**Background**

A consumer brand sells home appliances under its own label and has them made under contract. Its customers have hard floors with some carpet, and little time to sweep. The brand needs a helper for them: a robot vacuum cleaner that also wipes the floor with a damp cloth, then returns to its dock. Expected volume is 300,000 a year.

**Goals**

- Clean in orderly lanes at 0.25 m/s or more.
- Run 1.8 hours on hard floor at standard suction, and 1 hour on carpet at full suction.
- Hold at least 0.35 litres of dust and 0.25 litres of water.
- Sweep at least 5 mm beyond its own side, along skirting boards.
- Emptying, refilling and clearing hair from the main floor brush need no tools.
- No screws visible from above; a gloss white top.

**Constraints**

- Pass under furniture with 90 mm of clearance.
- Turn on the spot between chair legs 400 mm apart (soft bristles may touch).
- Weigh no more than 3.5 kg empty.
- Cross door sills 15 mm high.
- Notice furniture anywhere round its front half, pushing with no more than 5 N.
- Stop at stairs, and when picked up.
- Use the brand's existing dock: 19 V, 0.6 A, through two sprung contacts 66 mm apart, which meet the robot's underside 44.5 mm behind its nose and 9 mm above the floor. The dock sends an infrared beacon.
- Live with dust, hair, damp floors and daily knocks.
- Meet IEC 60335-2-2.

The maker is a contract manufacturer of household appliances with its own plastics, assembly and test halls. Suppliers of cast, pressed, drawn, turned and sintered metal, rubber, textiles, paper, foam, springs, glass, motors, batteries and electronics are within reach.

# The design

**A circle, 79 mm high**

The 400 mm gap settles the outline. A D-shaped body sweeps corners out with its straight front, so to spin inside 400 mm it could be only 283 mm wide, with about 71,000 mm² of plan. A round body 335 mm across has 88,000 mm² and still leaves 65 mm to spare. I take the circle, with the drive wheels on its cross axis.

A laser turret would steer well, but one 20 mm high leaves 70 mm for the body under a 90 mm sofa. The fan's top already lies at 68.5 mm, and deck and top plate need another 10.5 mm. So the robot steers by gyroscope and wheel encoders, and the top stays flat at 79 mm.

The bin and tank fill the rear as one drawer. The roller lies between the wheels. The battery, main board and caster take the front. Four cells laid flat in a row would need at least 70 mm fore and aft, but only 59.5 mm lies between the roller's guard and the caster's well. The pack is therefore two by two, 38 x 38 x 70 mm, with the board above it.

**Keeping the nose down**

A full tank holds 279 g of water about 134 mm behind the axle: 37,000 g mm, tipping the robot backward. I estimate that the dry robot, its mop resting on the floor, presses nose down with 48,700 g mm. Of that, 22,000 comes from a 157 g steel block 140 mm ahead. Without the block the caster lifts. Moving the 210 g battery instead would take 105 mm, which puts it outside the nose. The margin is thin: 120 g of dust in the bin leaves only some 3,700 g mm. Starting off eats into that, so the balance must be weighed with the mop on and off, and the block enlarged if the caster lifts. If it does tip, it comes to rest on the mop plate or, with the mop off, on two ramped tails of the chassis.

**Wheels that follow a sill**

The floor pan is 9.5 mm up, which suits the dock's contacts once the charging pads are on. A 15 mm sill therefore lifts the body, and a fixed axle would leave the tyres hanging. Each wheel sits on a swing arm pivoted 57 mm ahead of the axle and can drop 28 mm. The arm is also the gearbox, with the motor on the pivot's axis so that its leads barely move.

Loaded, the robot weighs 33 N. If the wheels carry it all, each 65 mm wheel must lift 16.4 N about the sill's edge with a lever of 27.4 mm: 0.45 N m. The motor stalls at 18 mN m; through 59 to 1 at 73% that gives 0.78 N m. Two gear stages, 15 to 1, would give about 0.2 N m, so there are three. Running torque is 2.5 mN m x 59 x 0.73 = 0.11 N m, or 6.6 N of push from both tyres; I allow 5 N for carpet and mop drag. At 4,800 rpm the robot does 0.28 m/s.

The 4 mm stainless axle turns in two bronze bushes. The wheel hangs 8.5 mm from the middle of the nearer one, so bending is 16.4 x 8.5 = 139 N mm, about 23 MPa. A tension spring pulls the arm down with 19 N on a 22.8 mm lever, about 7.5 N at the tyre and 5 N at full drop. A switch reports the drop when the robot is picked up.

**Getting dirt into the bin**

The roller is 146 mm long with two soft TPE blades and two bristle strips. A motor in line with it would take 38 mm of that length, so the motor lies parallel. A 2 to 1 belt takes the fast step and a 42 to 13 gear pair the slow one: 1,240 rpm and 0.044 N m, or 2.3 N at the blade tips. The whole deck floats 6 degrees, nearly 5 mm at the roller, to ride over carpet. A soft rubber bellows joins it to the bin, where a flap keeps dust in. Air then passes the filter and leaves through the fan on the left.

The two side brushes reach 76 mm from spindles 99 mm off centre, so they sweep 7.5 mm past the body. Their 41 to 1 drives turn at 128 rpm with 0.039 N m.

The water runs low and aft: tank valve, pump and three outlets above the cloth. The mop plate floats on three sprung studs held by magnets, so it pulls off by hand.

**A bumper that also feels sideways**

A straight slot would feel only a frontal knock. Two V-shaped slots let the bumper go 4 mm back, or 2.8 mm back and 2.8 mm sideways. Two sprung feeler arms return it and press the switches. Each spring gives 1.3 to 1.7 N on 28.5 mm; the bumper pushes at 47.5 mm, so both together resist with 1.5 to 2 N. A side knock works against 45 degree flanks, and with friction of 0.2 needs about 3 N.

**Making 300,000 a year**

Shells, chassis, bin and ducts are injection moulded ABS, mostly with 2 to 2.5 mm walls, drafted 0.6 to 1 degree. Slides are kept to side openings and hooks. Wheel gear cases are glass-filled nylon, to hold the pins and bushes; the wheel gears alternate acetal and nylon so that unlike plastics mesh, while each side drive keeps one lightly loaded pair of acetal gears. The roller's core, blades and floor lip have constant sections and are extruded. Foam pads and cloth are die-cut, the caster's stem, mop studs and wheel axles headed from wire, and the counterweight sawn from bar. Motors, fan, pump, battery, sensors, switches, belt and bushes are bought.

**Power and leads**

The pack gives 14.4 V x 3.5 Ah = 50.4 Wh and feeds one main board through an 8 A fuse. Plugs that carry power differ by type, so a roller lead cannot enter a signal socket. The button's and bumper's leads have service loops, so they are plugged in while their covers are held clear.

**Assembly and service**

The charging pads and the caster go into the chassis from below. Nearly everything else drops in from above: stair sensors and counterweight first, then brush deck, wheel modules, side drives, fan, pump and main board. The top shell is screwed from below. The bumper slides on and takes two guide screws, which the snap-on top plate hides. Battery, roller, guard and side brushes go in from underneath, and the bin last. The guard opens by two finger tabs and the caster pulls out. The side brushes each have a screw, a trade-off I accept for a firm hold.

**Against the brief**

- Height: met, 79 mm. Turning gap: met, 335 mm.
- Mass (3.5 kg): 2.96 kg estimated; to be weighed.
- Hard floor (1.8 h): met on paper, with the 20 W still to be measured. A new pack gives 50.4 Wh / 20 W = 2.52 h. Cells of 2.6 Ah would give 37.4 / 20 = 1.87 h, only 4% over the target, with little left for the way back to the dock, and an aged pack would fall short. The 3.5 Ah cells are dearer and take about a third longer to charge, but at 80% of their capacity still give 14.4 x 3.5 x 0.8 / 20 = 2.0 h. Carpet (1 h): met on paper, 50.4 / 32 = 1.58 h.
- Speed (0.25 m/s): met, 0.28 m/s. Lanes: to be tested.
- Dust (0.35 litres): met, about 0.41 litres. Water (0.25 litres): met, 0.28 litres.
- Side sweep (5 mm): met, 7.5 mm.
- Tool-free care: met for bin, tank and roller.
- Hidden screws and gloss white top: met.
- Sill: to be tested. The skirt clears 16.5 mm and torque suffices, but while the guard's ramp rides up the edge only the springs press the tyres down, about 15 N together, falling to 10 N at full drop. It may stall there. The tyres also need a friction of 27.4 / 17.5 = 1.6 at the edge. Both have to be worked out, and the ramp flattened or the lugs deepened if grip falls short.
- Noticing furniture: to be tested, above all at the bumper's ends. By calculation a knock takes 2 N in front and about 3 N from the side. At full speed 5 N over 4 mm takes up only 0.02 of the robot's 0.13 J, so the infrared sensor must slow it first, to a speed yet to be calculated.
- Stairs: to be tested. The front sensors look down 21 mm ahead of the trailing caster's axle, which leaves 75 ms at full speed for reacting and braking; whether both fit is still to be calculated. None looks aft, so reversing must stay on ground already crossed.
- Lifting: a switch on each arm; to be tested.
- Dock: contacts met, with pads at the given places (66 mm apart, 44.5 mm behind the nose, 9 mm up); supply met, 16.8 V x 0.49 A = 8.2 W of 11.4 W; steering by the beacon is to be tested.
- IEC 60335-2-2: to be tested. With the bin out, a shield covers the fan's side, but through the duct's window, 31 x 14 mm, a test finger could reach the fan if it were left open. The bin's sensor must stop the fan. Since a sensor can fail, five bars moulded across the window also leave gaps of only 4 mm, too narrow even for a small child's test finger, 5.6 mm thick. They cover 23% of the window; what they take from the suction has to be measured.
- Dust, hair, damp and knocks: to be tested.
- Volume: not shown yet. The processes above suit 300,000 a year, but cycle times, cavities and assembly stations need working out.

One more weak spot is the bin's air seal. Its 5 mm gasket must take up the latch's play, and I estimate only 0.6 mm of squeeze in the worst corner if the bin sits skewed. Unless a leak test clears it, the latch needs less play or the gasket more thickness.

design.py (build123d, millimetres) builds the pieces and their assembly, and ends with product, the parts list, where each made piece names the folder of its shop programs. Its other words: bodies: what moves as one, the first standing still; joins: how the copies of a body hold; joints: a tree, each at 0 in the pose drawn; stops: copies that meet at the end of a range; couples: gears, screws, belts and cables; followers: pushed along until they touch; rolls: how it runs on the floor; springs: their two ends; cables: drawn only; order: each copy with the way it comes from, and how far; show: about six seconds of the product at work; along: threaded on before the wire is fixed; slings: cloth or cord fast to two bodies; bends: pressed aside as the other moves; limbs: a latch, tab or flap that bends as part of its piece; carries: the load of its use; yearly: how many are made in a year; spec: the ratings, loads, sizes and flows of such a product; drives: what moves each axis. Part 1 of 4:

FILE: design.py
"""Slim round robot vacuum cleaner and mop. x points forward, y to the robot's left."""

import math

from build123d import *


# Mouldings
WALL, SKIN = 2.5, 2.0
WALL_FILLET, SKIN_FILLET, RIB_FILLET = WALL / 2, SKIN / 2, 0.6  # inside corners
DRAFT, TALL, SHUT_OFF = 1.0, 0.6, 3.0  # degrees: usual, on deep walls and posts, and where a mould's halves shut on each other
PILOT, CLEAR = 2.3, 3.2  # for 2.9 thread-forming screws
SMALL_PILOT, SMALL_CLEAR = 1.7, 2.5  # for 2.2 thread-forming screws
SWITCH_PILOT = 1.6  # for 2.0 thread-forming screws
SIDES = (1, -1)  # left, right


def both(*points):
    """Each point on the left, then on the right."""
    return [(x, s * y) for x, y in points for s in SIDES]


def polar(r, angle, centre=(0, 0)):
    return centre[0] + r * math.cos(math.radians(angle)), centre[1] + r * math.sin(math.radians(angle))


# Outside
R, HEIGHT = 167.5, 79
DECK_Z, DECK_TOP = 70.5, 73.5  # the flat under the top plate
DISH_R, CREST_R, CREST_Z, EDGE_R = 155, 160.5, 78, 2.5
RIM_Z = CREST_Z - EDGE_R  # the widest line
RIM_IN = 164.7
PLATE_R, CROWN_R, PLATE_EDGE_Z, PLATE_SHOULDER_Z, PLATE_T = 151, 15, 73.9, 76.9, 3
SEAM_GAP, SEAM_SLANT = 5.5, 0.35
SIDE_WALL_Z, CORNER_R, BAY_X, BAY_LIP_Z = 20, 4, -98, 69
SLOT_X, SLOT_Z, SLOT_L, SLOT_H, SLOT_BEVEL = -57, 60, 45, 14, 0.8
LIP_Z, POST_Z, POST_X = 62, 27, 15
BUTTON_X, RING_W, BUTTON_W, RING_TOP, BUTTON_TOP = 67, 49.5, 35, 78.9, 77.7
LAMP_X, LAMP_D = 120, 3

# Top shell and bumper
DECK_R, FLANGE_R, LEDGE_Z = 143, 147.5, 68.7
PLATE_RIBS = (35, 110, 140)
PLATE_HOOKS, CATCH_Z = both((-86, 103), (28, 72), (92, 97)), 65
BUMP, SWAY = 4, 2.8  # the bumper gives straight back, or as far back as sideways
GUIDES, TAB_Z, TAB_W = both((124, 36)), 67, 17
TONGUE_R = (159.4, RIM_IN - SWAY - 0.2)
CUP_R, CUP_Z, SKIRT_Z = 159.4, 57.5, 16.5
CUP_ANGLES = (-78, -48, -14, 14, 48, 78)
CUPS = [polar(CUP_R, a) for a in CUP_ANGLES]
EYE_R, EYE_EDGES, EYE_SPAN, EYE_Z, EYE_SOCKET_X, EYE_TAB = 152, (147, 156.7), 46, 61.6, 139, 20  # the infrared board
EYE_SCREWS = both(polar(EYE_R + 1, 5.5), polar(EYE_R, 44.5))
KEY_BOARD, KEY_BOARD_Z = (46, 126, -13, 13), 64.4
KEY_SCREWS, KEY_SOCKET_X = [(51, -5), (83, 0), (103, 0)], 57
BOARD_T = 1.6
FEELER, FEELER_Z, FEELER_H = (140, 31), 33, 6
FEELER_TIP, FEELER_SPRING_X, FEELER_SEAT_Y = polar(161.85, 29), 111.5, 11
BUMP_SWITCH, SWITCH_HOLE = (123.1, 13), 3.25
BUMP_PINS, BUMP_SCREWS = [both((BUMP_SWITCH[0] + s * SWITCH_HOLE, BUMP_SWITCH[1])) for s in (-1, 1)]

# Chassis
HULL, HULL_R, BASE_Z, FLOOR_Z = (-BUMP, 0), 159, 9.5, 12.5
FLAT_R, CHINE_Z, FRONT_Z, WALL_Z = 150, SKIRT_Z, 46, 69
TOWERS, TOWER_Z = both((119.5, 71), (66, 77), (-85.5, 119)) + [(-20.6, -82)], 54
BAY_FRONT, BAY_LEFT, BAY_RIGHT, BAY_WALL, BAY_CORNER = -26.5, 43, -93, 2.6, 2
RUNNERS, TAIL_Y, TAIL_X, TAIL_W, TAIL_RAMP = (-70, 20), 26, -147, 14, (-122, 14)  # the ramp: from this x, up to this z
WEIGHT, WEIGHT_SIZE, WEIGHT_SCREWS, WEIGHT_TAP = (140, 0), (20, 46, 22), both((141, 14.5)), 8
PILOT_TOWERS = TOWERS[2:4]
PACK, PACK_SIZE, PACK_ROOF = (70, 0), (38, 70, 38), 49.5
ALCOVE, HOOD_WALL = (89, 102, -8, 8), 2.3
COVER_SCREWS = both((78, 45), (98, 17))
MAIN_BOARD, MAIN_BOARD_Z = (48, 116, -69, 69), 56
MAIN_SCREWS = both((55, 63), (101, 28))
SIDE_SOCKETS = {"wheel": 80, "side cliff": 94, "brush": 103}  # x, on both short sides
FRONT_SOCKETS = {"front cliff": 58, "dock": 46, "bump": 20, "infrared": 0}  # y
REAR_SOCKETS = {"roller": 50, "fan": 39, "speaker": 29, "button": 18, "bin": -28, "pump": -37, "switch": -48}  # y
BATTERY_SOCKET_X = 95.5
PADS, PAD_L, PAD_W, PAD_T, PAD_TAB = both((123, 33)), 18, 14, 0.5, 8
CLIFFS = [(polar(r, s * a, HULL), s * (a + 90)) for r, a in ((148.5, 18.5), (150, 85)) for s in SIDES]
CLIFF_EAR, CLIFF_Z = 12, 24
SPEAKER, SPEAKER_Z = (-64, 125), 13.5
BIN_SENSOR, BIN_SENSOR_Z = (-19.3, -52), 60
SWITCH_ANGLE, SWITCH_R = -109, 158.65
VENT_ANGLES = range(103, 117, 2)

# Caster
CASTER_X, TRAIL, CASTER_D, CASTER_W, CASTER_BORE = 122, 6, 20, 16, 2.92
CASTER_WELL, CASTER_ROOF, SOCKET_Z = 17.5, 27, 39
KEEL_TOE, KEEL_ANGLE = (3, 4), 30  # the toe's x from the stem, and its z
WEIGHT_Z = CASTER_ROOF + WALL

# Wheel drive: three spur stages, 59 to 1, in the swing arm
WHEEL_D, WHEEL_W, WHEEL_Y, RIM_D, LUGS = 65, 17, 115, 56, 20
WHEEL_STAGES = ((0.5, 12, 47), (0.6, 13, 50), (0.8, 12, 47))  # module, pinion, wheel
SHIFT = 0.3
WHEEL_AXES = [sum(m * (a + b) / 2 for m, a, b in WHEEL_STAGES[:k]) for k in range(4)]
ARM_L, ARM_TILT, DROP = WHEEL_AXES[3], 5, 30
PIVOT_X, PIVOT_Z = polar(ARM_L, ARM_TILT, (0, WHEEL_D / 2))
CASE_Y, CASE_H, CASE_R, CASE_WALL = 124.5, 12, (15, 22.3), 1.8
CASE_EDGE = SKIN_FILLET + CASE_WALL
CASE_SCREWS = [(-11, 0), (22, 14.6), (22, -14.6), (40.5, 17.4), (40.5, -17.4)]
LUG_R, LUG_ANGLE, FINGER_ANGLE = 23, 103, 125
JOURNAL_D, TRUNNION_D = 27.8, 7
WELL, WELL_TOP = (-36, 73, 104, 141), 68.3
WELL_SCREWS = [(-43.5, 122.5), (80, 119), (74.5, 96)]
SPRING_Y, SPRING_Z, ANCHOR_X = 135, 60.3, -27
LIFT_SWITCH = (PIVOT_X - 7.3, 111.5, 60.8)
LIFT_PIN, LIFT_SCREW = [(LIFT_SWITCH[0], LIFT_SWITCH[1] + s * SWITCH_HOLE) for s in (-1, 1)]
MOTOR_SCREW = 8.5

# Side-brush drive: three spur stages, 41 to 1
BRUSH, BRUSH_R, SIDE_TURN, SIDE_Z, SIDE_H, SIDE_WALL = (95, 99), 76, 84, 15, 13, 1.7
SIDE_MODULE, SIDE_PINION, SIDE_WHEEL, SIDE_OUT = 0.5, 12, 40, 44
SIDE_AXES = [0] + [SIDE_MODULE * (SIDE_PINION + SIDE_OUT + k * (SIDE_PINION + SIDE_WHEEL)) / 2 for k in range(3)]
SIDE_EARS, SIDE_EAR_Z = [(12, 17.5), (12, -17.5), (60.5, 0)], SIDE_H - 1.6
BRUSH_POSE = (-44, 44)

# Brush deck: a 2 to 1 belt and a 42 to 13 spur stage
ROLLER_X, ROLLER_R, CHAMBER_R = 16, 19, 21
DECK_ENDS, DECK_PIVOT, DECK_ARM_Y, CRADLE_Y, FLOAT = (-86, 79), 61, 48.7, 53, 6
DECK_RESTS, DECK_STOP = both((-17.5, 68)), (ROLLER_X, -40)
CAP_PITCH, DECK_PIN = 13, 4.2
DRIVE_SCREW, DRIVE_H = 25.2, 17
DRIVE_MOTOR, DRIVE_STAGE, PULLEYS, BELT_TEETH, BELT_C, BELT_Z = (25, 29), (0.6, 13, 42), (16, 32), 55, 30.575, 8.4
DRIVE_COVER_SCREWS = [(21, 6.3), (-15.8, 8.5), (35, 29)]
CORE_R, CORE_ENDS, CORE_SQUARE, DRIVE_SQUARE, CAP_D = 10.5, (-76, 70), 8.4, 5.4, 25
GUARD_Z, MOUTH, GUARD_HOOKS = 6, 15.2, both((ROLLER_X + 25.5, 20), (ROLLER_X - 25.5, 41))
GUARD_LATCHES, GUARD_RAMP = GUARD_HOOKS[2:], (35, 45, 6.5)  # the ramp: from x, to x, its rise
SPOUT, SPOUT_X = (-28, 28, 21, 40), -10  # y and z
FOLD, NECK, BELLOWS_T = 4.6, 1.6, 1.4  # square to the spout; the slanted flanks are 0.8 thick

# Bin, tank and mop
BIN_Z, BIN_TOP, BIN_R, BIN_FRONT, BIN_WING = 17, 66.5, 167, -28.5, -100
BIN_LEFT, BIN_RIGHT, BIN_BACK, WING_LEFT = 42, -92, -121, 87
TANK_Z, FILTER_X, FILTER_T = 61.5, -100, 12
FOAM_T, SEAL_GAP, SEAL_Z = 2, 1.4, BIN_TOP - 3  # foam is squeezed by 30 per cent
INLET, OUTLET = (-27, 27, 23, 38.5), (53, 84, 22, 36)
FLAP_X, FLAP_Z, FLAP_SLANT, FLAP_T, FLAP_PIN = -32.15, 44, 18, 1.2, 2.4
FLAP_KEEPERS, KEEPER_Z = both((-36.7, 32.1)), FLAP_Z + 1.5
LID_TOES, TOE_X, TOE_Z = (-40, 35), -131.5, 66.2
LID_LATCH_Y, LUG_Z = -25, 55.5
WELD_LAND, GRIP = 1.25, (-11, 11, 20.5, 37.5)
FILL, VENT, WATER = (-136, 62), (-136, -62), (-105, 24.2)
LATCH_SCREWS, LATCH_Z, LATCH_T, LATCH_WELL = both((-130, 5)), 65, 1.6, (-163.9, -150, -13, 13)
MAGNET, MAGNET_Z = (-37, BIN_SENSOR[1]), 65.3
MOP_R, MOP_FRONT, MOP_Z = 160, -46, 4
MOP_STUDS, MOP_SINK, MOP_RISE = both((-107, 96.2)) + [(-140, 0)], 1.5, 2.5
STUD_D, STUD_HEAD, STUD_FOOT, STUD_GROOVE, CLIP_GROOVE_D, MOP_BOSS_Z = 4, (8, 1.2), 5.8, (6.6, 7.25), 3.25, 10.5
TAPES = [(-62, 0)] + both((-112, 42), (-66, 105))
NOZZLES, HOSE_Z, HOSE_D = [(-86, y) for y in (-34, 0, 34)], 14.6, 3.6
PUMP, PUMP_EARS, PUMP_EAR_Z = (-61, -112), [(0, -15.5), (15.5, 3)], 19
FAN, FAN_Z, DUCT_Z = (-62, 79), 43, 38
FAN_EARS = [polar(34.5, a) for a in (72, 220, 322)]
DUCT_EARS, DUCT_PILLAR = [(-31.5, 82), (-84, 107)], (-81, 53)  # the third pillar stands inside the duct
DUCT_SCREWS = DUCT_EARS + [DUCT_PILLAR]
DUCT_GASKET_T = 5


def outline(*corners):
    """A sketch through corners (x, y); a third number rounds that corner."""
    with BuildSketch() as shape:
        with BuildLine():
            Polyline(*[c[:2] for c in corners], close=True)
        make_face()
        for x, y, radius in (c for c in corners if len(c) == 3):
            fillet(shape.vertices().sort_by_distance((x, y, 0))[0], radius)
    return shape.sketch


def oblong(x0, x1, y0, y1, r=0.0, grow=0.0):
    with BuildSketch() as shape:
        with Locations(((x0 + x1) / 2, (y0 + y1) / 2)):
            size = abs(x1 - x0) + 2 * grow, abs(y1 - y0) + 2 * grow
            RectangleRounded(*size, r) if r else Rectangle(*size)
    return shape.sketch


def around(points, w, h, r=0.0):
    return [oblong(x - w / 2, x + w / 2, y - h / 2, y + h / 2, r) for x, y in points]


def disc(d, at=(0, 0), bore=0.0):
    with BuildSketch() as shape:
        with Locations(at):
            Circle(d / 2)
            if bore:
                Circle(bore / 2, mode=Mode.SUBTRACT)
    return shape.sketch


def hull(*circles):
    """The outline stretched round circles (x, y, r), given anticlockwise."""
    pairs = list(zip(circles, circles[1:] + circles[:1]))
    ways = [math.degrees(math.atan2(b[1] - a[1], b[0] - a[0]) - math.acos((a[2] - b[2]) / math.dist(a[:2], b[:2]))) for a, b in pairs]
    with BuildSketch() as shape:
        with BuildLine():
            for k, (a, b) in enumerate(pairs):
                start, end = ways[k - 1], ways[k - 1] + (ways[k] - ways[k - 1]) % 360
                ThreePointArc(*[polar(a[2], w, a) for w in (start, (start + end) / 2, end)])
                Line(polar(a[2], ways[k], a), polar(b[2], ways[k], b))
        make_face()
    return shape.sketch


def strip(a, b, t):
    """A straight rib's outline, t thick."""
    way = math.degrees(math.atan2(b[1] - a[1], b[0] - a[0]))
    return outline(*[polar(t / 2, way + turn, p) for p, turn in ((a, -90), (b, -90), (b, 90), (a, 90))])


def sector(r0, r1, a0, a1, centre=(0, 0)):
    with BuildSketch() as shape:
        with BuildLine():
            for r in (r0, r1):
                ThreePointArc(*[polar(r, a, centre) for a in (a0, (a0 + a1) / 2, a1)])
            for a in (a0, a1):
                Line(polar(r0, a, centre), polar(r1, a, centre))
        make_face()
    return shape.sketch


def segment(r, x, corner=0.0):
    """What lies behind x of a circle about the robot's centre."""
    with BuildSketch() as shape:
        Circle(r)
        add(oblong(x, 2 * r, -2 * r, 2 * r), mode=Mode.SUBTRACT)
        if corner:
            fillet(shape.vertices(), corner)
    return shape.sketch


def squircle(width):
    """A square with bowed sides and large corner radii, as the button has."""
    bow, corner = width / 2 + 20.25, width / 2 - 8.75
    with BuildSketch() as shape:
        Rectangle(2 * width, 2 * width)
        for a in (0, 90, 180, 270):
            with Locations(Location(polar(bow - width / 2, a), a)):
                Circle(bow, mode=Mode.INTERSECT)
        fillet(shape.vertices(), corner)
    return shape.sketch


def teeth(module, count, shift):
    """Involute teeth of 20 degrees with 0.08 module of backlash each; one tooth points along x."""
    pitch = module * count / 2
    base, tip, root = pitch * math.cos(math.radians(20)), pitch + module * (1 + shift), pitch - module * (1.25 - shift)
    involute = lambda r: math.tan(math.acos(base / r)) - math.acos(base / r)
    thick = module * (math.pi / 2 + 2 * shift * math.tan(math.radians(20)) - 0.08)
    half = lambda r: math.degrees(thick / (2 * pitch) + involute(pitch) - involute(max(r, base)))
    low = max(root, base)
    flank = (low, (low + tip) / 2, tip)
    edges = []
    for k in range(count):
        at = lambda r, side, k=k: polar(r, 360 * k / count + side * half(r))
        edges += [Edge.make_three_point_arc(*[at(r, side) for r in flank]) for side in SIDES]
        edges += [Edge.make_line(at(root, side), at(low, side)) for side in SIDES if low > root]
        edges += [Edge.make_line(at(tip, -1), at(tip, 1)), Edge.make_line(at(root, 1), at(root, -1, k + 1))]
    return Face(Wire(edges))


def grooves(count):
    """A pulley for a round-tooth belt of 2 mm pitch; one groove lies on x."""
    r = count / math.pi - 0.254
    with BuildSketch() as shape:
        Circle(r)
        with PolarLocations(r - 0.06, count):
            Circle(0.72, mode=Mode.SUBTRACT)
    return shape.sketch


def drawn(sketches, z0, z1, draft=DRAFT, at=Plane.XY):
    """Sketches extruded from z0 to z1; their sides lean in toward z1 by the draft."""
    solids = []
    for sketch in sketches if isinstance(sketches, list) else [sketches]:
        for face in sketch.faces():
            solid = Solid.extrude(Pos(0, 0, z0) * face, (0, 0, z1 - z0))
            if draft:
                sides = [f for f in solid.faces() if abs(f.normal_at().Z) < 0.01]
                solid = solid.draft(sides, Plane((0, 0, z0), z_dir=(0, 0, z1 - z0)), draft)
            solids.append(at * solid)
    return solids


def pull(sketches, z0, z1, draft=DRAFT, mode=Mode.ADD, at=Plane.XY):
    add(drawn(sketches, z0, z1, draft, at), mode=mode)


def cut(sketches, z0, z1, draft=DRAFT, at=Plane.XY):
    pull(sketches, z0, z1, draft, Mode.SUBTRACT, at)


def cup(sketch, z0, z1, r, draft=DRAFT):
    """A sketch drawn from z0 to z1, with the edges at z1 rounded: the outside of a tub, or the room in it."""
    solid, = drawn(sketch, z0, z1, draft)
    return solid.fillet(r, solid.edges().filter_by_position(Axis.Z, z1 - 0.01, z1 + 0.01))


def round_roots(piece, z, r):
    """Rounds what was last added into the face at z on which it stands."""
    fillet([edge for edge in piece.edges(Select.NEW) if all(abs((edge @ u).Z - z) < 0.01 for u in (0, 0.5, 1))], r)


def rooted(solids, z, r):
    """Each solid with its root rounded into a patch of the floor whose top lies at z."""
    patches = []
    for solid in solids:
        span = solid.bounding_box()
        with BuildPart(mode=Mode.PRIVATE) as foot:
            pull(oblong(span.min.X, span.max.X, span.min.Y, span.max.Y, 0, r + 0.2), z - 1.5, z, 0)
            add(solid)
            round_roots(foot, z, r)
        patches.append(foot.part)
    return patches


def round_posts(plan, points, d, r):
    """A room's plan less the posts that stand in its wall, blended into it."""
    with BuildSketch() as room:
        add(plan)
        with Locations(*points):
            Circle(d / 2, mode=Mode.SUBTRACT)
        fillet([v for v in room.vertices() if any(abs(math.dist((v.X, v.Y), p) - d / 2) < 0.01 for p in points) and v.distance_to(plan.wire()) < 0.01], r)
    return room.sketch


def cones(points, z0, z1, d, draft=DRAFT):
    """Round posts from z0 to z1, d across at their tips."""
    high = abs(z1 - z0)
    root = d / 2 + high * math.tan(math.radians(draft))
    planes = [Plane((x, y, z0), x_dir=(0.6, 0.8, 0), z_dir=(0, 0, z1 - z0)) for x, y in points]
    return [Solid.make_cone(root, d / 2, high, p) if draft else Solid.make_cylinder(d / 2, high, p) for p in planes]


def posts(points, z0, z1, d, draft=DRAFT, mode=Mode.ADD, at=Plane.XY):
    add([at * post for post in cones(points, z0, z1, d, draft)], mode=mode)


def holes(points, z0, z1, d, draft=0.0, at=Plane.XY):
    posts(points, z0, z1, d, draft, Mode.SUBTRACT, at)


def lead_in(points, z, way, d, size=0.3, at=Plane.XY):
    """Chamfers the mouths at z of holes that run in along way, 1 or -1."""
    holes(points, z, z + way * size, d, 45, at)


def turn(*corners, at=(0, 0), mode=Mode.ADD):
    """Revolves a profile of corners (r, z) about the upright through at."""
    add(Pos(*at) * Rot(0, 0, 180) * Solid.revolve((Plane.XZ * outline(*corners)).face(), 360, Axis.Z), mode=mode)


CENTRE = [(0, 0)]
ALONG_X = Plane.YZ  # sketches in (y, z), pulled along x
ALONG_Y = Plane.ZX  # sketches in (z, x), pulled along y


def seam(offset):
    """All that lies ahead of the two seams, moved forward by offset."""
    return outline(*[(offset + SEAM_SLANT * (R - abs(y)), y) for y in (-180, -120, 120, 180)], (200, 180), (200, -180))


def on_side_drive(point, side):
    return polar(math.hypot(*point), math.degrees(math.atan2(point[1], point[0])) - side * SIDE_TURN, (BRUSH[0], side * BRUSH[1]))


def shifted(points, by):
    return [(x + by[0], y + by[1]) for x, y in points]


def shifted_circles(centre, moves, r):
    return [(x, y, r) for x, y in shifted(moves, centre)]


def meshed(angle, count, mate, way):
    """The angle of a gear with mate teeth that lies toward way from one with count teeth at angle."""
    return way + 180 + 180 / mate - (angle - way) * count / mate


def third_corner(a, b, far):
    """The point a from the origin and b from far, on the left of the line between them."""
    d = math.hypot(*far)
    return polar(a, math.degrees(math.atan2(far[1], far[0]) + math.acos((a * a + d * d - b * b) / (2 * a * d))))


DRIVE_IDLER = third_corner(DRIVE_STAGE[0] * (DRIVE_STAGE[1] + DRIVE_STAGE[2]) / 2, BELT_C, DRIVE_MOTOR)
CLIFF_SCREWS = [polar(CLIFF_EAR, a, p) for p, a in CLIFFS]
CAP_SCREWS = both((DECK_PIVOT - CAP_PITCH / 2, CRADLE_Y), (DECK_PIVOT + CAP_PITCH / 2, CRADLE_Y))
SIDE_SCREWS = [on_side_drive(p, s) for s in SIDES for p in SIDE_EARS]


# ---- Outside

def rim(inner, foot):
    """The ring that the top shell and the bumper share, before its dish is sunk."""
    lean = (RIM_Z - foot) * math.tan(math.radians(TALL))
    turn((inner, DECK_Z), (DISH_R + 0.9, DECK_Z), (CREST_R + 0.7, CREST_Z - 2.1), (RIM_IN, CREST_Z - 2.1), (RIM_IN + lean, foot), (R - lean, foot),
         (R, RIM_Z), (R, CREST_Z, EDGE_R - 0.1), (inner, CREST_Z))


def dish():
    turn((0, DECK_TOP), (DISH_R, DECK_TOP, 4), (CREST_R, CREST_Z - 0.1, 3), (R - EDGE_R - 0.6, CREST_Z + 0.05), (R - EDGE_R - 0.6, HEIGHT + 1), (0, HEIGHT + 1), mode=Mode.SUBTRACT)


def side_slot(side, grow=0.0):
    """The power switch lies in the right one."""
    reach, r = (SLOT_L - SLOT_H) / 2, SLOT_H / 2 + 0.4 + grow
    return drawn(hull((SLOT_Z, SLOT_X - reach, r), (SLOT_Z, SLOT_X + reach, r)), side * 190, side * 135, TALL, ALONG_Y)[0]


def ledges(grow=0.0):
    """Where the bumper's ends slide."""
    with BuildSketch() as shape:
        for s in SIDES:
            add(sector(DECK_R - 2, 153 + grow, *sorted((s * (62 - grow / 3), s * 90))))
            add(sector(150, TONGUE_R[1] + grow, *sorted((s * (86 - grow / 3), s * 93))))
        add(seam(-SEAM_GAP / 2 - 1), mode=Mode.INTERSECT)
    return shape.sketch


def tab_pockets(grow=0.0):
    half = TAB_W / 2 + SWAY + 0.4 + grow
    return [oblong(x - 11.5 - grow, 150, y - half, y + half, 2) for x, y in GUIDES]


def swept(point, r):
    """The room that a circle of the frame takes in the bumper, over all the bumper's travel."""
    return hull(*shifted_circles(point, ((0, 0), (SWAY, -SWAY), (BUMP, 0), (SWAY, SWAY)), r))


def make_top_shell():
    with BuildPart() as shell:
        rim(0, SIDE_WALL_Z)
        with BuildSketch(mode=Mode.PRIVATE) as bulkhead:  # closes the rim behind each seam
            add(disc(2 * RIM_IN + 1.6, bore=2 * DECK_R - 4))
            add(seam(-SEAM_GAP / 2 - 2.2), mode=Mode.INTERSECT)
        pull(bulkhead.sketch, CREST_Z - 1.5, LEDGE_Z)
        dish()
        with BuildSketch(mode=Mode.PRIVATE) as front:
            add(seam(-SEAM_GAP / 2))
            Circle(DECK_R, mode=Mode.SUBTRACT)
        cut(front.sketch, HEIGHT, LEDGE_Z - 1, 0)
        cut(oblong(-SEAM_GAP / 2 - 0.6, 200, -200, 200), SIDE_WALL_Z - 1, LEDGE_Z, TALL)
        cut(oblong(-200, BAY_X, -200, 200), SIDE_WALL_Z - 1, BAY_LIP_Z, TALL)
        with BuildSketch(mode=Mode.PRIVATE) as corner:  # the side wall's lower front corner is rounded
            add(oblong(SIDE_WALL_Z - 1, SIDE_WALL_Z + CORNER_R - 0.5, -SEAM_GAP / 2 - CORNER_R, 0))
            add(disc(2 * CORNER_R, (SIDE_WALL_Z + CORNER_R - 0.1, -SEAM_GAP / 2 - 0.5 - CORNER_R)), mode=Mode.SUBTRACT)
        cut(corner.sketch, -R - 1, R + 1, 0, ALONG_Y)
        pull(ledges(), DECK_Z - 0.2, LEDGE_Z, 0)
        with BuildSketch(mode=Mode.PRIVATE) as riser:
            add(ledges())
            Circle(DECK_R, mode=Mode.INTERSECT)
        pull(riser.sketch, DECK_Z + 0.5, DECK_Z - 1, 0)
        for s in SIDES:  # the white tongue that the bumper's end slides over
            pull(sector(*TONGUE_R, *sorted((s * 86, s * 91.6))), LEDGE_Z, SIDE_WALL_Z + CORNER_R + 0.5, TALL)
            pull(sector(TONGUE_R[0] - 0.1, RIM_IN + 1.4, *sorted((s * 90.8, s * 92.2))), DECK_TOP + 2, SIDE_WALL_Z + CORNER_R, TALL)
            add(side_slot(s), mode=Mode.SUBTRACT)
            chamfer([edge for edge in shell.edges(Select.NEW) if math.hypot((edge @ 0.5).X, (edge @ 0.5).Y) > R - 0.5], SLOT_BEVEL)
        # Inside
        pull([pocket & disc(2 * DECK_R - 0.2) for pocket in tab_pockets(SKIN)], DECK_Z + 0.5, TAB_Z - 2.2)
        cut(tab_pockets(), DECK_TOP + 1, TAB_Z - 0.2)
        posts(GUIDES, TAB_Z - 1, TAB_Z + 2.3, 5.8)
        posts(GUIDES, TAB_Z - 1, 59, 5.8)
        holes(GUIDES, TAB_Z + 3, 58, PILOT)
        posts(TOWERS, DECK_Z + 0.5, TOWER_Z, 6)
        holes(TOWERS, TOWER_Z, DECK_Z - 1, PILOT - 0.25, TALL)
        pull(strip(*[polar(SWITCH_R - inset, SWITCH_ANGLE, HULL) for inset in (2.4, 0.3)], 12.8), DECK_Z + 3, SLOT_Z + 4.25, TALL)  # closes the notch over the power switch
        posts(KEY_SCREWS, DECK_Z + 0.5, KEY_BOARD_Z + BOARD_T, 4.6)
        holes(KEY_SCREWS, KEY_BOARD_Z, DECK_Z + 1.2, SMALL_PILOT)
        x, y = DECK_STOP
        stop_z = ROLLER_R + CHAMBER_R + SKIN + (DECK_PIVOT - ROLLER_X) * math.sin(math.radians(FLOAT))
        pull([strip((x - 5, y), (x + 5, y), 1.8), strip((x, y - 5), (x, y + 5), 1.8)], DECK_Z + 0.5, stop_z, TALL)
        rails = [strip((-151, y), (-30, y), 1.4) for y in (-30, 30)] + [strip((-108, -100), (-108, 100), 1.4)]
        pull(rails, DECK_Z + 0.5, BAY_LIP_Z, 0)
        holes([(BUTTON_X, 0)], DECK_Z - 1, DECK_TOP + 1, 18)
        holes([(LAMP_X, 0)], DECK_Z - 1, DECK_TOP + 1, LAMP_D + 0.2)
        for x, y in PLATE_HOOKS:  # a slot, and a wall under which the plate's hook catches
            s = math.copysign(1, y)
            pull(oblong(x - 4.3, x + 4.3, y + s * 0.1, y + s * 2), DECK_Z, CATCH_Z + 0.05, TALL)
            cut(oblong(x - 4.3, x + 4.3, y - s * 2.6, y + s * 0.1), DECK_Z, DECK_TOP + 1, 0)
    return shell.part


def dome(r):
    """The height of the plate's shallow dome."""
    return HEIGHT - (HEIGHT - PLATE_SHOULDER_Z) * (r ** 2 - CROWN_R ** 2) / (PLATE_R ** 2 - CROWN_R ** 2)


def make_top_plate():
    with BuildPart() as plate:
        with BuildSketch(Plane.XZ) as profile:
            with BuildLine():
                ThreePointArc(*[(r, dome(r)) for r in (CROWN_R, PLATE_R / 2, PLATE_R)])
                Polyline((PLATE_R, PLATE_SHOULDER_Z), (PLATE_R, PLATE_EDGE_Z), (PLATE_R - 1.8, PLATE_EDGE_Z), (PLATE_R - 2.4, dome(PLATE_R - 2.4) - PLATE_T))
                ThreePointArc(*[(r, dome(r) - PLATE_T) for r in (PLATE_R - 2.4, PLATE_R / 2, CROWN_R)])
                Polyline((CROWN_R, HEIGHT - PLATE_T), (0, HEIGHT - PLATE_T), (0, HEIGHT), (CROWN_R, HEIGHT))
            make_face()
            fillet(profile.vertices().sort_by_distance((PLATE_R, PLATE_SHOULDER_Z, 0))[0], 2)
        revolve(axis=Axis.Z)
        for r in PLATE_RIBS:  # they stand on the top shell
            turn((r - 0.65, dome(r) - 1), (r - 0.5, DECK_TOP), (r + 0.5, DECK_TOP), (r + 0.65, dome(r) - 1))
        with Locations((BUTTON_X, 0)):
            pull(squircle(RING_W + 3), 77.2, DECK_TOP + 1.6, 0)
            cut(squircle(RING_W + 0.5), HEIGHT + 1, DECK_TOP)
        holes([(LAMP_X, 0)], DECK_TOP, HEIGHT, LAMP_D + 0.2)
        for x, y in PLATE_HOOKS:  # snap hooks
            s = math.copysign(1, y)
            pull(oblong(x - 4.1, x + 4.1, y - s * 1.5, y + s * 0.2), dome(math.hypot(x, y)) - 1, DECK_TOP)
            pull(oblong(x - 4, x + 4, y - s * 1.4, y), DECK_TOP, CATCH_Z - 2.5, TALL)
            barb = [(-0.5, 0.5), (0.8, -0.4), (0.8, -0.7), (-0.3, -2.5), (-0.5, -2.5)]  # its sloping back lets the plate be prised off
            pull(outline(*[(y + s * out, CATCH_Z + z) for out, z in barb]), x - 3.7, x + 3.7, 0, at=ALONG_X)
    return plate.part


def make_button_ring():
    with BuildPart() as ring:
        pull(squircle(RING_W + 3), DECK_TOP, DECK_TOP + 1.6, 0)
        pull(squircle(RING_W), DECK_TOP + 1.6, RING_TOP)
        fillet(ring.edges().group_by(Axis.Z)[-1], 0.6)
        cut(squircle(RING_W - 3.6), DECK_TOP, 76.1)
        cut(squircle(RING_W - 3), RING_TOP, BUTTON_TOP - 0.2, 76)  # the ring falls toward the button
        cut(squircle(BUTTON_W + 0.4), DECK_TOP, HEIGHT, 0)
    return ring.part


def make_button():
    with BuildPart() as button:
        pull(squircle(BUTTON_W + 4), 74.6, 75.8, 0)
        pull(squircle(BUTTON_W), 75.8, BUTTON_TOP, 0)
        fillet(button.edges().group_by(Axis.Z)[-1], 0.6)
        cut(squircle(BUTTON_W - 3.4), 74.6, BUTTON_TOP - 1.6, 0)
        posts(CENTRE, BUTTON_TOP - 1, KEY_BOARD_Z + BOARD_T + 5, 3)  # rests on the switch
        posts([polar(BUTTON_W / 2 + 1.6, a) for a in (45, 135, 225, 315)], 75, DECK_TOP + 0.5, 2, 0)  # take a hard push off the board
    return button.part


def make_light_pipe():
    with BuildPart() as pipe:
        under = dome(LAMP_X + 3) - PLATE_T
        turn((0, 67.6), (LAMP_D / 2 - 0.1, 67.6), (LAMP_D / 2, DECK_TOP), (3, DECK_TOP), (3, under), (LAMP_D / 2, under), (LAMP_D / 2 - 0.05, dome(LAMP_X)), (0, dome(LAMP_X)))
    return pipe.part


def tabs(grow=0.0, front=145):
    return [oblong(x - 7 - grow, front, y - TAB_W / 2 - grow, y + TAB_W / 2 + grow, 1.5) for x, y in GUIDES]


def make_bumper():
    with BuildPart() as bumper:
        rim(FLANGE_R, POST_Z)
        posts(CUPS, CREST_Z - 1.5, CUP_Z, 4.6, TALL)
        pull(oblong(EYE_EDGES[1] + 0.5, RIM_IN - 1.7, -0.9, 0.9), CREST_Z - 1.5, EYE_Z - 10.5, TALL)  # divides the two dock receivers
        dish()
        pull(seam(SEAM_GAP / 2), HEIGHT, POST_Z - 1, 0, Mode.INTERSECT)
        cut(oblong(-200, SEAM_GAP / 2 + 1.5, -200, 200), POST_Z - 1, DECK_Z, TALL)
        cut(sector(RIM_IN - 1, R + 2, -math.degrees(math.acos(POST_X / R)), math.degrees(math.acos(POST_X / R))), POST_Z - 1, LIP_Z, TALL)
        # Slotted tabs and bosses
        cut(tabs(1, 143), DECK_TOP + 1, DECK_Z - 1, 0)
        pull(tabs(), TAB_Z, TAB_Z + 2, 0)
        pull([oblong(143, 145.5, y - TAB_W / 2, y + TAB_W / 2) for x, y in GUIDES], TAB_Z, DECK_TOP - 0.3, 0)
        cut([swept(guide, 3.05) for guide in GUIDES], TAB_Z - 1, TAB_Z + 3, 0)  # the springs centre it in the slots' points
        posts(EYE_SCREWS, DECK_Z + 0.5, EYE_Z, 4.6)
        holes(EYE_SCREWS, EYE_Z, DECK_Z - 0.5, SMALL_PILOT)
        holes(CUPS, CUP_Z, DECK_Z, SMALL_PILOT - 0.2, TALL)
    return bumper.part


def make_bumper_window():
    with BuildPart() as window:
        turn((164.5, POST_Z - 2), (165.6, POST_Z - 2), (165.6, POST_Z), (166.65, POST_Z), (167.05, LIP_Z), (164.65, LIP_Z), (164.65, LIP_Z + 2.5), (163.4, LIP_Z + 2.5), (163.4, LIP_Z - 1), (164.15, LIP_Z - 2))
        reach = math.degrees(math.acos((POST_X + 0.6) / R))
        pull(sector(150, 180, -reach, reach), LIP_Z + 3, POST_Z - 3, TALL, Mode.INTERSECT)
    return window.part


def make_bumper_skirt():
    with BuildPart() as skirt:
        turn((HULL_R, SKIRT_Z), (167.05, SKIRT_Z, 2.1), (167.05, SKIRT_Z + 2.2), (166.95, POST_Z - 0.2), (165.8, POST_Z - 0.2), (165.8, POST_Z - 2.2), (164.6, POST_Z - 2.2), (164.45, SKIRT_Z + 2.2, 1), (HULL_R, SKIRT_Z + 2.2))
        pull(oblong(SEAM_GAP / 2 + 1.2, 200, -200, 200), SKIRT_Z - 1, LIP_Z, TALL, Mode.INTERSECT)
        holes([(HULL[0] + 1.6, 0)], SKIRT_Z - 1, SKIRT_Z + 3, 2 * (HULL_R + SWAY + 0.4))  # room to give in every direction
        posts(CUPS, SKIRT_Z, CUP_Z, 7.7, TALL)  # deep screw cups
        pull([strip(polar(CUP_R + 3, a), polar(165, a), 2) for a in CUP_ANGLES], SKIRT_Z + 1.5, POST_Z - 2.4)
        holes(CUPS, SKIRT_Z, CUP_Z - 2, 4.9, TALL)
        holes(CUPS, CUP_Z - 3, CUP_Z, SMALL_CLEAR)
    return skirt.part


def make_feeler_arm():
    """Carries the bumper's push to its spring and switch."""
    x, y = FEELER
    tip, spring, nose = (FEELER_TIP[0] - x, FEELER_TIP[1] - y), FEELER_SPRING_X - x, BUMP_SWITCH[0] - 4.6 - x
    with BuildPart() as arm:
        with BuildSketch(mode=Mode.PRIVATE) as plan:
            Circle(5)
            add(strip((0, 0), tip, 3.2))
            add(disc(5, tip))
            add(oblong(spring - 3, 0, -1.5, 1.5))
            add(hull((nose, 0, 1.2), (nose, BUMP_SWITCH[1] + 8.95 - y, 1.2)))
        pull(plan.sketch, 0, FEELER_H / 2)
        pull(plan.sketch, 0, -FEELER_H / 2)
        posts([(0, spring)], -1, -6, 3.8, at=ALONG_Y)  # guides the spring
        holes(CENTRE, -FEELER_H, FEELER_H, 6.35)
    return arm.part


def eye_board_outline():
    with BuildSketch() as shape:
        add(sector(*EYE_EDGES, -EYE_SPAN, EYE_SPAN))
        add(oblong(EYE_SOCKET_X, EYE_R - 2, -EYE_TAB, EYE_TAB, 1))
    return shape.sketch


def make_infrared_board():
    """Its parts hang underneath, so it is drawn turned over.."""
    with BuildPart() as board:
        pull(eye_board_outline(), 0, BOARD_T, 0)
        holes(EYE_SCREWS, 0, BOARD_T, SMALL_CLEAR)
    return board.part


def make_button_board():
    with BuildPart() as board:
        pull(oblong(*KEY_BOARD, 2), 0, BOARD_T, 0)
        holes(KEY_SCREWS, 0, BOARD_T, SMALL_CLEAR)
    return board.part


def make_main_board():
    with BuildPart() as board:
        pull(oblong(*MAIN_BOARD, 2), 0, BOARD_T, 0)
        holes(MAIN_SCREWS, 0, BOARD_T, CLEAR)
    return board.part


# ---- Chassis

def pack_pocket(grow=0.0):
    long, wide = PACK_SIZE[0] / 2 + 1 + grow, PACK_SIZE[1] / 2 + 1.5 + grow
    half = [(PACK[0] - long, wide, 3 + grow), (PACK[0] + long, wide, 3 + grow), (PACK[0] + long, ALCOVE[3] + grow, 4.3 - grow), (ALCOVE[1] + grow, ALCOVE[3] + grow, 2 + grow)]
    return outline(*[(x, -y, r) for x, y, r in half], *half[::-1])


def caster_well(grow=0.0):
    r = CASTER_WELL + grow
    return outline((CASTER_X - r, -r, 2 + grow), (CASTER_X + r, -r, r - 1), (CASTER_X + r, r, r - 1), (CASTER_X - r, r, 2 + grow))


def well_walls(side):
    """Round a wheel; the hull closes their outer front corner."""
    x0, x1, y0, y1 = WELL
    inner, outer = 1.6, 1.6 + WALL
    corners = [(64, y1), (x0, y1, inner), (x0, y0, inner), (x1, y0, inner), (x1, 134), (x1 + WALL, 134), (x1 + WALL, y0 - WALL, outer), (x0 - WALL, y0 - WALL, outer), (x0 - WALL, y1 + WALL, outer), (64, y1 + WALL)]
    return outline(*[(x, side * y, *r) for x, y, *r in corners])


def well_tie(point):
    """Where a pillar beside a wheel well is tied to its wall."""
    x, y = point
    return min(max(x, WELL[0] - 1), WELL[1] + 1), math.copysign(max(abs(y), WELL[2] - 1), y)


def bellows_window():
    grow = NECK + BELLOWS_T
    return oblong(*SPOUT, 3 + grow, grow)


def tails(grow=0.0):
    """They carry the bin's runners aft to its grip; their ramped undersides are the robot's rear skids."""
    return [oblong(TAIL_X, BAY_X + 4, s * TAIL_Y - TAIL_W / 2, s * TAIL_Y + TAIL_W / 2, 0, grow) for s in SIDES]


def over_tails(rise):
    """All that lies lower than rise above the tails' undersides."""
    x, z = TAIL_RAMP
    return drawn(outline((0, BAY_X + 8), (BASE_Z + rise, BAY_X + 8), (BASE_Z + rise, x), (2 * z - BASE_Z + rise, 2 * TAIL_X - x), (0, 2 * TAIL_X - x)), -R, R, 0, ALONG_Y)[0]


def on_floor(sketches, top, draft=DRAFT, r=RIB_FILLET):
    """Walls or ribs that stand on the chassis' floor, with rounded roots."""
    add(rooted(drawn(sketches, FLOOR_Z - 1, top, draft), FLOOR_Z, r))


def floor_posts(groups, d, draft=DRAFT):
    """Posts that stand on it; each group is their places and their top."""
    add(rooted([post for points, top in groups for post in cones(points, FLOOR_Z - 1, top, d, draft)], FLOOR_Z, RIB_FILLET))

def make_chassis():
    x0, x1, y0, y1 = WELL
    lean = (WALL_Z - CHINE_Z) * math.tan(math.radians(TALL))
    pillars = [(MAIN_SCREWS, MAIN_BOARD_Z), (both(*WELL_SCREWS), PIVOT_Z), (SIDE_SCREWS, SIDE_Z + SIDE_EAR_Z), (DUCT_SCREWS, DUCT_Z), ([BIN_SENSOR], BIN_SENSOR_Z), (both(FEELER), FEELER_Z + FEELER_H + 0.3)]
    low_posts = [(CAP_SCREWS, ROLLER_R), (CLIFF_SCREWS, CLIFF_Z), (shifted(PUMP_EARS, PUMP), PUMP_EAR_Z)]
    with BuildPart() as chassis:
        posts([HULL], BASE_Z, FLOOR_Z, 2 * HULL_R + 8, 0)  # the floor, until it is trimmed to the pan
        # Bin bay
        corner = BAY_CORNER + BAY_WALL
        bay = outline((BAY_X + 0.3, BAY_LEFT), (BAY_FRONT, BAY_LEFT, BAY_CORNER), (BAY_FRONT, BAY_RIGHT, BAY_CORNER), (-81, BAY_RIGHT), (-81, BAY_RIGHT - BAY_WALL),
                      (BAY_FRONT + BAY_WALL, BAY_RIGHT - BAY_WALL, corner), (BAY_FRONT + BAY_WALL, BAY_LEFT + BAY_WALL, corner), (BAY_X + 0.3, BAY_LEFT + BAY_WALL))
        rear = [strip((BAY_X + 1.6, a), (BAY_X + 1.6, b), BAY_WALL) for a, b in ((BAY_RIGHT, -127.4), (106, 127.4))]
        on_floor([bay] + rear, WALL_Z - 0.5, TALL, WALL_FILLET)
        on_floor([strip((-32, y), (-81, y), 2) for y in RUNNERS] + [strip((-91, RUNNERS[0]), (BAY_X + 1, RUNNERS[0]), 2)], BIN_Z)
        on_floor([strip((x, BAY_RIGHT - 1), (x, BAY_LEFT + 1), 1.8) for x in (-42, -57, -72)], BIN_Z - 0.5)
        on_floor([oblong(BIN_FRONT - 0.1, BAY_FRONT + 1, y - 1, y + 1) for y in (-60, 38.5)], 56, TALL)  # the bin stops here
        left, right = (BAY_LEFT + 0.6, BIN_LEFT - 0.3), (BAY_RIGHT - 0.6, BIN_RIGHT + 0.3)
        rails = [(left, BAY_FRONT + 1, BAY_X + 0.6), (right, BAY_FRONT + 1, -80.6), ((BAY_RIGHT - 2, right[1]), -90, BAY_X + 0.6)]  # they guide it onto the spigot
        on_floor([outline((a, wall), (a, face), (b + 2.5, face), (b, face + math.copysign(0.9, wall)), (b, wall)) for (wall, face), a, b in rails], 24, TALL)
        # Wheel wells and the cradles of the arms and the brush deck
        on_floor([well_walls(s) for s in SIDES], PIVOT_Z, TALL, WALL_FILLET)
        on_floor(around(both((DECK_PIVOT, CRADLE_Y)), CAP_PITCH, 3.4), ROLLER_R)
        on_floor(around(DECK_RESTS, 2.4, 10), ROLLER_R - 1.5)
        # Battery pocket and caster well
        hoods = [cup(pack_pocket(HOOD_WALL), FLOOR_Z - 1, PACK_ROOF + WALL, WALL_FILLET + HOOD_WALL, TALL), cup(caster_well(HOOD_WALL), FLOOR_Z - 1, CASTER_ROOF + WALL, HOOD_WALL)]
        add(rooted(hoods, FLOOR_Z, WALL_FILLET))
        posts([(CASTER_X, 0)], CASTER_ROOF + 1, SOCKET_Z, 8.5)
        round_roots(chassis, CASTER_ROOF + WALL, WALL_FILLET)
        floor_posts([(WEIGHT_SCREWS, WEIGHT_Z)], 10.4)
        pull(around(both((WEIGHT[0] - 6, WEIGHT_SIZE[1] / 2 + 1.3)), 6, 2.4), FLOOR_Z - 1, WEIGHT_Z + 3, TALL)  # the counterweight lies between these
        posts(BUMP_PINS + BUMP_SCREWS, CASTER_ROOF + 1, FEELER_Z, 4.2)
        posts(BUMP_PINS, FEELER_Z - 1, FEELER_Z + 3, 2, 0)
        holes(BUMP_SCREWS, FEELER_Z, FEELER_Z - 4.8, SWITCH_PILOT)
        seats = [oblong(FEELER_SPRING_X - 4.6, FEELER_SPRING_X + 4.6, s * (FEELER_SEAT_Y - 2), s * (FEELER_SEAT_Y + 6)) for s in SIDES]
        pull(seats, CASTER_ROOF + 1, FEELER_Z + FEELER_H)
        cut([oblong(FEELER_SPRING_X - 3.1, FEELER_SPRING_X + 3.1, s * (FEELER_SEAT_Y - 0.05), s * (FEELER_SEAT_Y + 8)) for s in SIDES], FEELER_Z + FEELER_H + 1, CASTER_ROOF + WALL)
        # Screw towers, pillars and posts
        floor_posts([(TOWERS, TOWER_Z)], 10.4, TALL)
        posts(PILOT_TOWERS, TOWER_Z, TOWER_Z + 1.8, 10.3)  # collars find the top shell's posts
        holes(PILOT_TOWERS, TOWER_Z + 1.8, TOWER_Z, 6.15, DRAFT)
        lead_in(PILOT_TOWERS, TOWER_Z + 1.8, -1, 6.15, 0.7)
        floor_posts(pillars, 6, TALL)
        posts(both(*WELL_SCREWS[:2]), PIVOT_Z, PIVOT_Z + 1, 4.2, 6)  # spigots find the wheel housings
        pull([strip(p, well_tie(p), 4.4) for p in both(*WELL_SCREWS)], FLOOR_Z - 1, PIVOT_Z - 0.5, TALL)
        pull(strip(BIN_SENSOR, (BAY_FRONT + 1.3, BIN_SENSOR[1]), 7.6), FLOOR_Z - 1, BIN_SENSOR_Z - 0.5, TALL)
        floor_posts([(both(FEELER), FEELER_Z)], 8, TALL)
        floor_posts(low_posts, 4.8)
        posts(COVER_SCREWS, FLOOR_Z - 1, FLOOR_Z + 2, 11.5)
        posts(COVER_SCREWS, FLOOR_Z + 1, 19, 4.8)
        with Locations(SPEAKER):
            turn((8.6, FLOOR_Z - 1), (11.6, FLOOR_Z - 1), (11.5, SPEAKER_Z + 2), (10.15, SPEAKER_Z + 2), (10.15, SPEAKER_Z), (8.6, SPEAKER_Z))
        # Floor pan, with a ramp all round and side walls behind the seams
        with BuildPart():
            turn((0, BASE_Z), (FLAT_R, BASE_Z), (HULL_R, CHINE_Z), (HULL_R - lean, WALL_Z), (HULL_R - 3.1 + lean, WALL_Z), (HULL_R - 3.1, CHINE_Z + 1.4, WALL), (FLAT_R - 0.8, FLOOR_Z), (0, FLOOR_Z), at=HULL)
            cut(oblong(-9, 200, -200, 200), WALL_Z + 1, FRONT_Z, TALL)
            cut([sector(150, 170, *sorted((s * a, s * b)), HULL) for a, b in ((20, 34), (46, 77)) for s in SIDES], FRONT_Z + 1, CLIFF_Z, TALL)  # for the feelers and the wheel housings
            holes(both(BRUSH), CHINE_Z + 3, SIDE_Z - 0.3, 28.2, DRAFT)  # for the side drives
        turn((FLAT_R, BASE_Z), (HULL_R, CHINE_Z), (HULL_R + 20, CHINE_Z), (HULL_R + 20, BASE_Z), at=HULL, mode=Mode.SUBTRACT)  # floor and walls end on the ramp
        cup_ways = [hull(*shifted_circles((x, y), ((20, -SWAY), (20, SWAY), (-SWAY, SWAY), (-BUMP, 0), (-SWAY, -SWAY)), 5.2)) for x, y in CUPS]
        cut([oblong(-200, BAY_X + 0.6, -200, 200)] + cup_ways, WALL_Z + 1, BASE_Z - 1, TALL)
        with BuildPart() as skids:
            pull(tails(), BASE_Z, BIN_Z - 0.4)
            add(over_tails(FLOOR_Z - BASE_Z), mode=Mode.INTERSECT)
            pull([oblong(BAY_X + 3, -89, s * TAIL_Y - 2.4, s * TAIL_Y + 2.4) for s in SIDES], FLOOR_Z - 1, FLOOR_Z, 0)
            pull([strip((-90, s * TAIL_Y), (TAIL_X + 1, s * TAIL_Y), 2.4) for s in SIDES], FLOOR_Z - 1, BIN_Z)
            fillet([edge for edge in skids.edges(Select.NEW) if edge.length > 10], RIB_FILLET)
            add(over_tails(0), mode=Mode.SUBTRACT)
        # Cored from below
        add([cup(pack_pocket(), BASE_Z, PACK_ROOF, WALL_FILLET, TALL), cup(caster_well(), BASE_Z, CASTER_ROOF, WALL_FILLET)], mode=Mode.SUBTRACT)
        holes(TOWERS, BASE_Z, TOWER_Z - WALL, 6.6, TALL)
        holes(WEIGHT_SCREWS, BASE_Z, WEIGHT_Z - WALL, 6.6, DRAFT)
        add([core for points, top in pillars if top > 30 for core in cones(points, BASE_Z, top - 11.3, 3.5, TALL)], mode=Mode.SUBTRACT)
        add([pilot for points, top in pillars for pilot in cones(points, top + 1, top - 9.3, PILOT, 0)], mode=Mode.SUBTRACT)
        add([pilot for points, top in low_posts for pilot in cones(points, top, top - 5.5, SMALL_PILOT, 0)], mode=Mode.SUBTRACT)
        holes(COVER_SCREWS, BASE_Z, BASE_Z + 2, 8)
        holes(COVER_SCREWS, BASE_Z, 17.8, SMALL_PILOT)
        # Openings
        holes(TOWERS, TOWER_Z - 3, TOWER_Z, CLEAR)
        holes(WEIGHT_SCREWS, WEIGHT_Z - 3, WEIGHT_Z, 3.4)
        holes([(CASTER_X, 0)], CASTER_ROOF - 1, SOCKET_Z, 4.15)
        lead_in([(CASTER_X, 0)], CASTER_ROOF, 1, 4.15, 0.5)
        lead_in([(CASTER_X, 0)], SOCKET_Z, -1, 4.15, 0.15)  # it shuts the grip ring under a pull
        cut([oblong(x - 13.7, x, y - 7, y + 7, 2) for x, y in GUARD_LATCHES], BASE_Z - 1, FLOOR_Z + 1, 0)  # for a finger at the guard's tabs
        cut(oblong(ALCOVE[0] + 1.5, ALCOVE[1] - 1, ALCOVE[2] + 1, ALCOVE[3] - 1, 1), PACK_ROOF - 1, PACK_ROOF + 4, 0)
        cut([oblong(-14.5, 45.5, -96, 100, 2)] + [oblong(x0 + 0.3, 54, s * (y0 + 0.3), s * (y1 - 0.3), 2) for s in SIDES], BASE_Z - 1, CHINE_Z + 1, 0)
        cut([Pos(*p) * Rot(0, 0, a) * oblong(-8.2, 8.2, -4.2, 4.2, 1) for p, a in CLIFFS], BASE_Z - 1, CLIFF_Z, 0)
        cut(around([(x + s * (PAD_L / 2 - 0.6), y) for x, y in PADS for s in SIDES], 1.4, PAD_TAB + 0.3), BASE_Z - 1, FLOOR_Z + 1, 0)
        holes(both(BRUSH), BASE_Z - 1, FLOOR_Z + 1, 13)
        holes(NOZZLES, BASE_Z - 1, FLOOR_Z + 1, 3)
        holes([SPEAKER] + [polar(5.4, a, SPEAKER) for a in range(0, 360, 60)], BASE_Z - 1, FLOOR_Z + 0.5, 3)
        for s in SIDES:
            holes([(PIVOT_Z, PIVOT_X)], s * (y0 - 4), s * (y0 + 1), JOURNAL_D + 0.3, at=ALONG_Y)
            holes([(PIVOT_Z, PIVOT_X)], s * (y1 - 1), s * (y1 + 4), TRUNNION_D + 0.25, at=ALONG_Y)
            holes([(ROLLER_R, DECK_PIVOT)], s * (CRADLE_Y - 4), s * (CRADLE_Y + 4), DECK_PIN + 0.25, at=ALONG_Y)
        cut(bellows_window(), BAY_FRONT - 1, BAY_FRONT + 4, 0, ALONG_X)
        holes([WATER], BAY_X - 1, BAY_X + 4, 4, at=ALONG_X)
        notches = [(a, 3) for a in VENT_ANGLES]  # the fan's exhaust on the left, the power switch on the right
        cut([strip(polar(HULL_R - 5, a, HULL), polar(HULL_R + 2, a, HULL), w) for a, w in notches], WALL_Z + 1, SLOT_Z - 8)
        cut(strip(polar(HULL_R - 5, SWITCH_ANGLE, HULL), polar(HULL_R + 2, SWITCH_ANGLE, HULL), 13.7), WALL_Z + 1, SLOT_Z - 4.2, TALL)
    return chassis.part


def make_battery_cover():
    with BuildPart() as cover:
        front = CASTER_X - CASTER_WELL
        pull(oblong(46.5, front, -51, 51, 6), BASE_Z, BASE_Z - SKIN, 20)
        cut(outline((BASE_Z - SKIN, front - 3.5), (BASE_Z - 0.4, front), (BASE_Z - SKIN, front)), -52, 52, 0, ALONG_Y)  # rides over sills
        posts(COVER_SCREWS, BASE_Z - 1, BASE_Z + 2, 7.6)
        holes(COVER_SCREWS, BASE_Z - SKIN, BASE_Z + 0.2, 4.8)
        holes(COVER_SCREWS, BASE_Z, BASE_Z + 3, SMALL_CLEAR)
        pull([strip((PACK[0] - 17, y), (PACK[0] + 17, y), 1.4) for y in (-25, 0, 25)], BASE_Z - 1, BASE_Z + 0.5, 0)  # the pack lies on these
    return cover.part


def make_counterweight():
    """Keeps the caster on the floor when the tank is full.."""
    long, wide, high = WEIGHT_SIZE
    screws = shifted(WEIGHT_SCREWS, (-WEIGHT[0], 0))
    with BuildPart() as weight:
        pull(around(CENTRE, long, wide), 0, high, 0)
        holes(screws, 0, WEIGHT_TAP, 3)
        holes(screws, 0, high, 2.5)
    return weight.part


def make_battery_pad():
    with BuildPart() as pad:
        pull(oblong(-10, 10, -28, 28, 2), 0, 2, 0)
    return pad.part


def charging_pad(folded):
    """A channel whose two tabs pass through the floor and are folded over it."""
    half, t, r, top = PAD_L / 2, PAD_T, 0.5, FLOOR_Z - BASE_Z + PAD_T
    reach = 3.5 + math.pi / 2 * (r + t / 2) - r
    with BuildPart() as pad:
        with BuildSketch(mode=Mode.PRIVATE) as section:
            if folded:
                add(outline((0, -half, r + t), (top + t, -half, r + t), (top + t, -half + r + t + 3.5), (top, -half + r + t + 3.5), (top, -half + t, r), (t, -half + t, r), (t, 0), (0, 0)))
            else:
                add(outline((0, -half, r + t), (top + reach, -half), (top + reach, -half + t), (t, -half + t, r), (t, 0), (0, 0)))
            mirror(about=Plane.XZ)
        pull(section.sketch, -PAD_TAB / 2, PAD_TAB / 2, 0, at=ALONG_Y)
        pull(oblong(-half + 2, half - 2, -PAD_W / 2, PAD_W / 2, 1), 0, t, 0)
    return pad.part


def make_charging_pad():
    return charging_pad(True)


# ---- Caster

def make_caster_fork():
    top, cheek = CASTER_ROOF - 0.1, CASTER_W / 2 + 0.4
    x, z = KEEL_TOE
    with BuildPart() as fork:
        posts(CENTRE, top - 2, top - 4.4, 32, 0)
        posts(CENTRE, top - 3, top, 9, 0)
        pull([oblong(-11.5, 11.5, s * cheek, s * (cheek + 2.6)) for s in SIDES] + [oblong(5.6, 8, -cheek - 1, cheek + 1), oblong(7, 15.7, -1.3, 1.3)], top - 4, z)
        cut(outline((z, x), polar(20, 90 - KEEL_ANGLE, (z, x)), (z, x + 20)), -15, 15, 0, ALONG_Y)  # keel and cheeks lift it onto a sill, and hand over to the roller
        holes(CENTRE, top - 5, top, 3.96)
        lead_in(CENTRE, top - 4.4, 1, 3.96)
        holes([(CASTER_D / 2, -TRAIL)], -15, 15, CASTER_BORE, at=ALONG_Y)
    return fork.part


def make_caster_roller():
    r, w = CASTER_D / 2, CASTER_W / 2
    with BuildPart() as roller:
        with BuildSketch(Plane.XZ):
            with BuildLine():
                ThreePointArc((r - 2, -w + 0.4), (r, 0), (r - 2, w - 0.4))
                Polyline((r - 2, w - 0.4), (r - 3.6, w - 0.4), (r - 3.8, 1), (3.7, 1), (3.5, w), (1.66, w), (1.58, 0), (1.66, -w), (3.5, -w), (3.7, -1), (r - 3.8, -1), (r - 3.6, -w + 0.4), (r - 2, -w + 0.4))
            make_face()
        revolve(axis=Axis.Z)
    return roller.part


STEM_L, STEM_GROOVE, GROOVE_D = 19, (16.45, 17), 3.25


def make_caster_stem():
    with BuildPart() as stem:
        a, b = STEM_GROOVE
        turn((0, -1.3), (3.3, -1.3, 0.4), (3.3, 0), (2.02, 0), (2.02, a), (GROOVE_D / 2, a), (GROOVE_D / 2, b), (2.02, b), (2.02, STEM_L - 0.3), (1.72, STEM_L), (0, STEM_L))
    return stem.part


# ---- Wheel modules. An arm's x runs from the motor to the axle, its z outboard.

def arm_outline(grow=0.0):
    return hull((0, 0, CASE_R[0] + grow), (ARM_L, 0, CASE_R[1] + grow))


GEAR_PINS = [(x, 0) for x in WHEEL_AXES[1:3]]
AXLE, COLLAR = [(ARM_L, 0)], (2.6, 7.1)
MOTOR_SCREWS = [(0, MOTOR_SCREW), (0, -MOTOR_SCREW)]
PIN_SEAT, PIN_SLIP, PIN_BOSS = 1.98, 2.02, 3.4  # a gear's 2 mm pin is pressed into the case, and its other end is borne by the lid


def make_left_gear_case():
    with BuildPart() as case:
        turn((0, 0), (12.35, 0, 0.8), (12.6, -23), (JOURNAL_D / 2, -23), (JOURNAL_D / 2, -20), (14.5, -20), (14.75, 0, SKIN_FILLET), (16, 0), (16, CASE_EDGE + 1), (0, CASE_EDGE + 1))  # the sleeve round the motor is the inner pivot
        add(cup(arm_outline(), CASE_H, 0, CASE_EDGE))
        with BuildPart(mode=Mode.SUBTRACT):  # the sleeve's root ends flush with the wall
            pull(disc(40), -1.5, CASE_H / 2, 0)
            cut(arm_outline(), CASE_H, -2)
        add(cup(round_posts(arm_outline(-CASE_WALL), CASE_SCREWS, 4.6, WALL_FILLET), CASE_H, SKIN, SKIN_FILLET), mode=Mode.SUBTRACT)
        finger = polar(LUG_R, FINGER_ANGLE)
        pull(strip(polar(13.4, FINGER_ANGLE), finger, 2.7), CASE_H, -18, TALL)  # drop stop; it also presses the lift switch
        eye = polar(LUG_R, LUG_ANGLE)
        pull([hull((*polar(17, LUG_ANGLE), 3.6), (*eye, 3))], CASE_H, CASE_H - 3, 0)
        holes([eye], CASE_H - 4, CASE_H, 2.2)
        holes(CASE_SCREWS, CASE_H, CASE_H - 8, SMALL_PILOT)
        posts(GEAR_PINS, 1, PIN_BOSS, 4.4, 0)
        holes(GEAR_PINS, PIN_BOSS, 1, PIN_SEAT)
        lead_in(GEAR_PINS, PIN_BOSS, -1, PIN_SEAT)
        posts(AXLE, 1, -6, 11.6)
        round_roots(case, 0, SKIN_FILLET)
        holes(AXLE, SKIN - 6, 3, 7.93)  # the bush stops on its floor
        lead_in(AXLE, SKIN, -1, 7.93, 0.4)
        holes(AXLE, -7, 0, 5)
        holes(CENTRE, -1, 3, 6.5)
        holes(MOTOR_SCREWS, -1, 3, 2.8)
    return case.part


def make_right_gear_case():
    with BuildPart() as case:
        mirror(make_left_gear_case(), about=Plane.XZ)
    return case.part
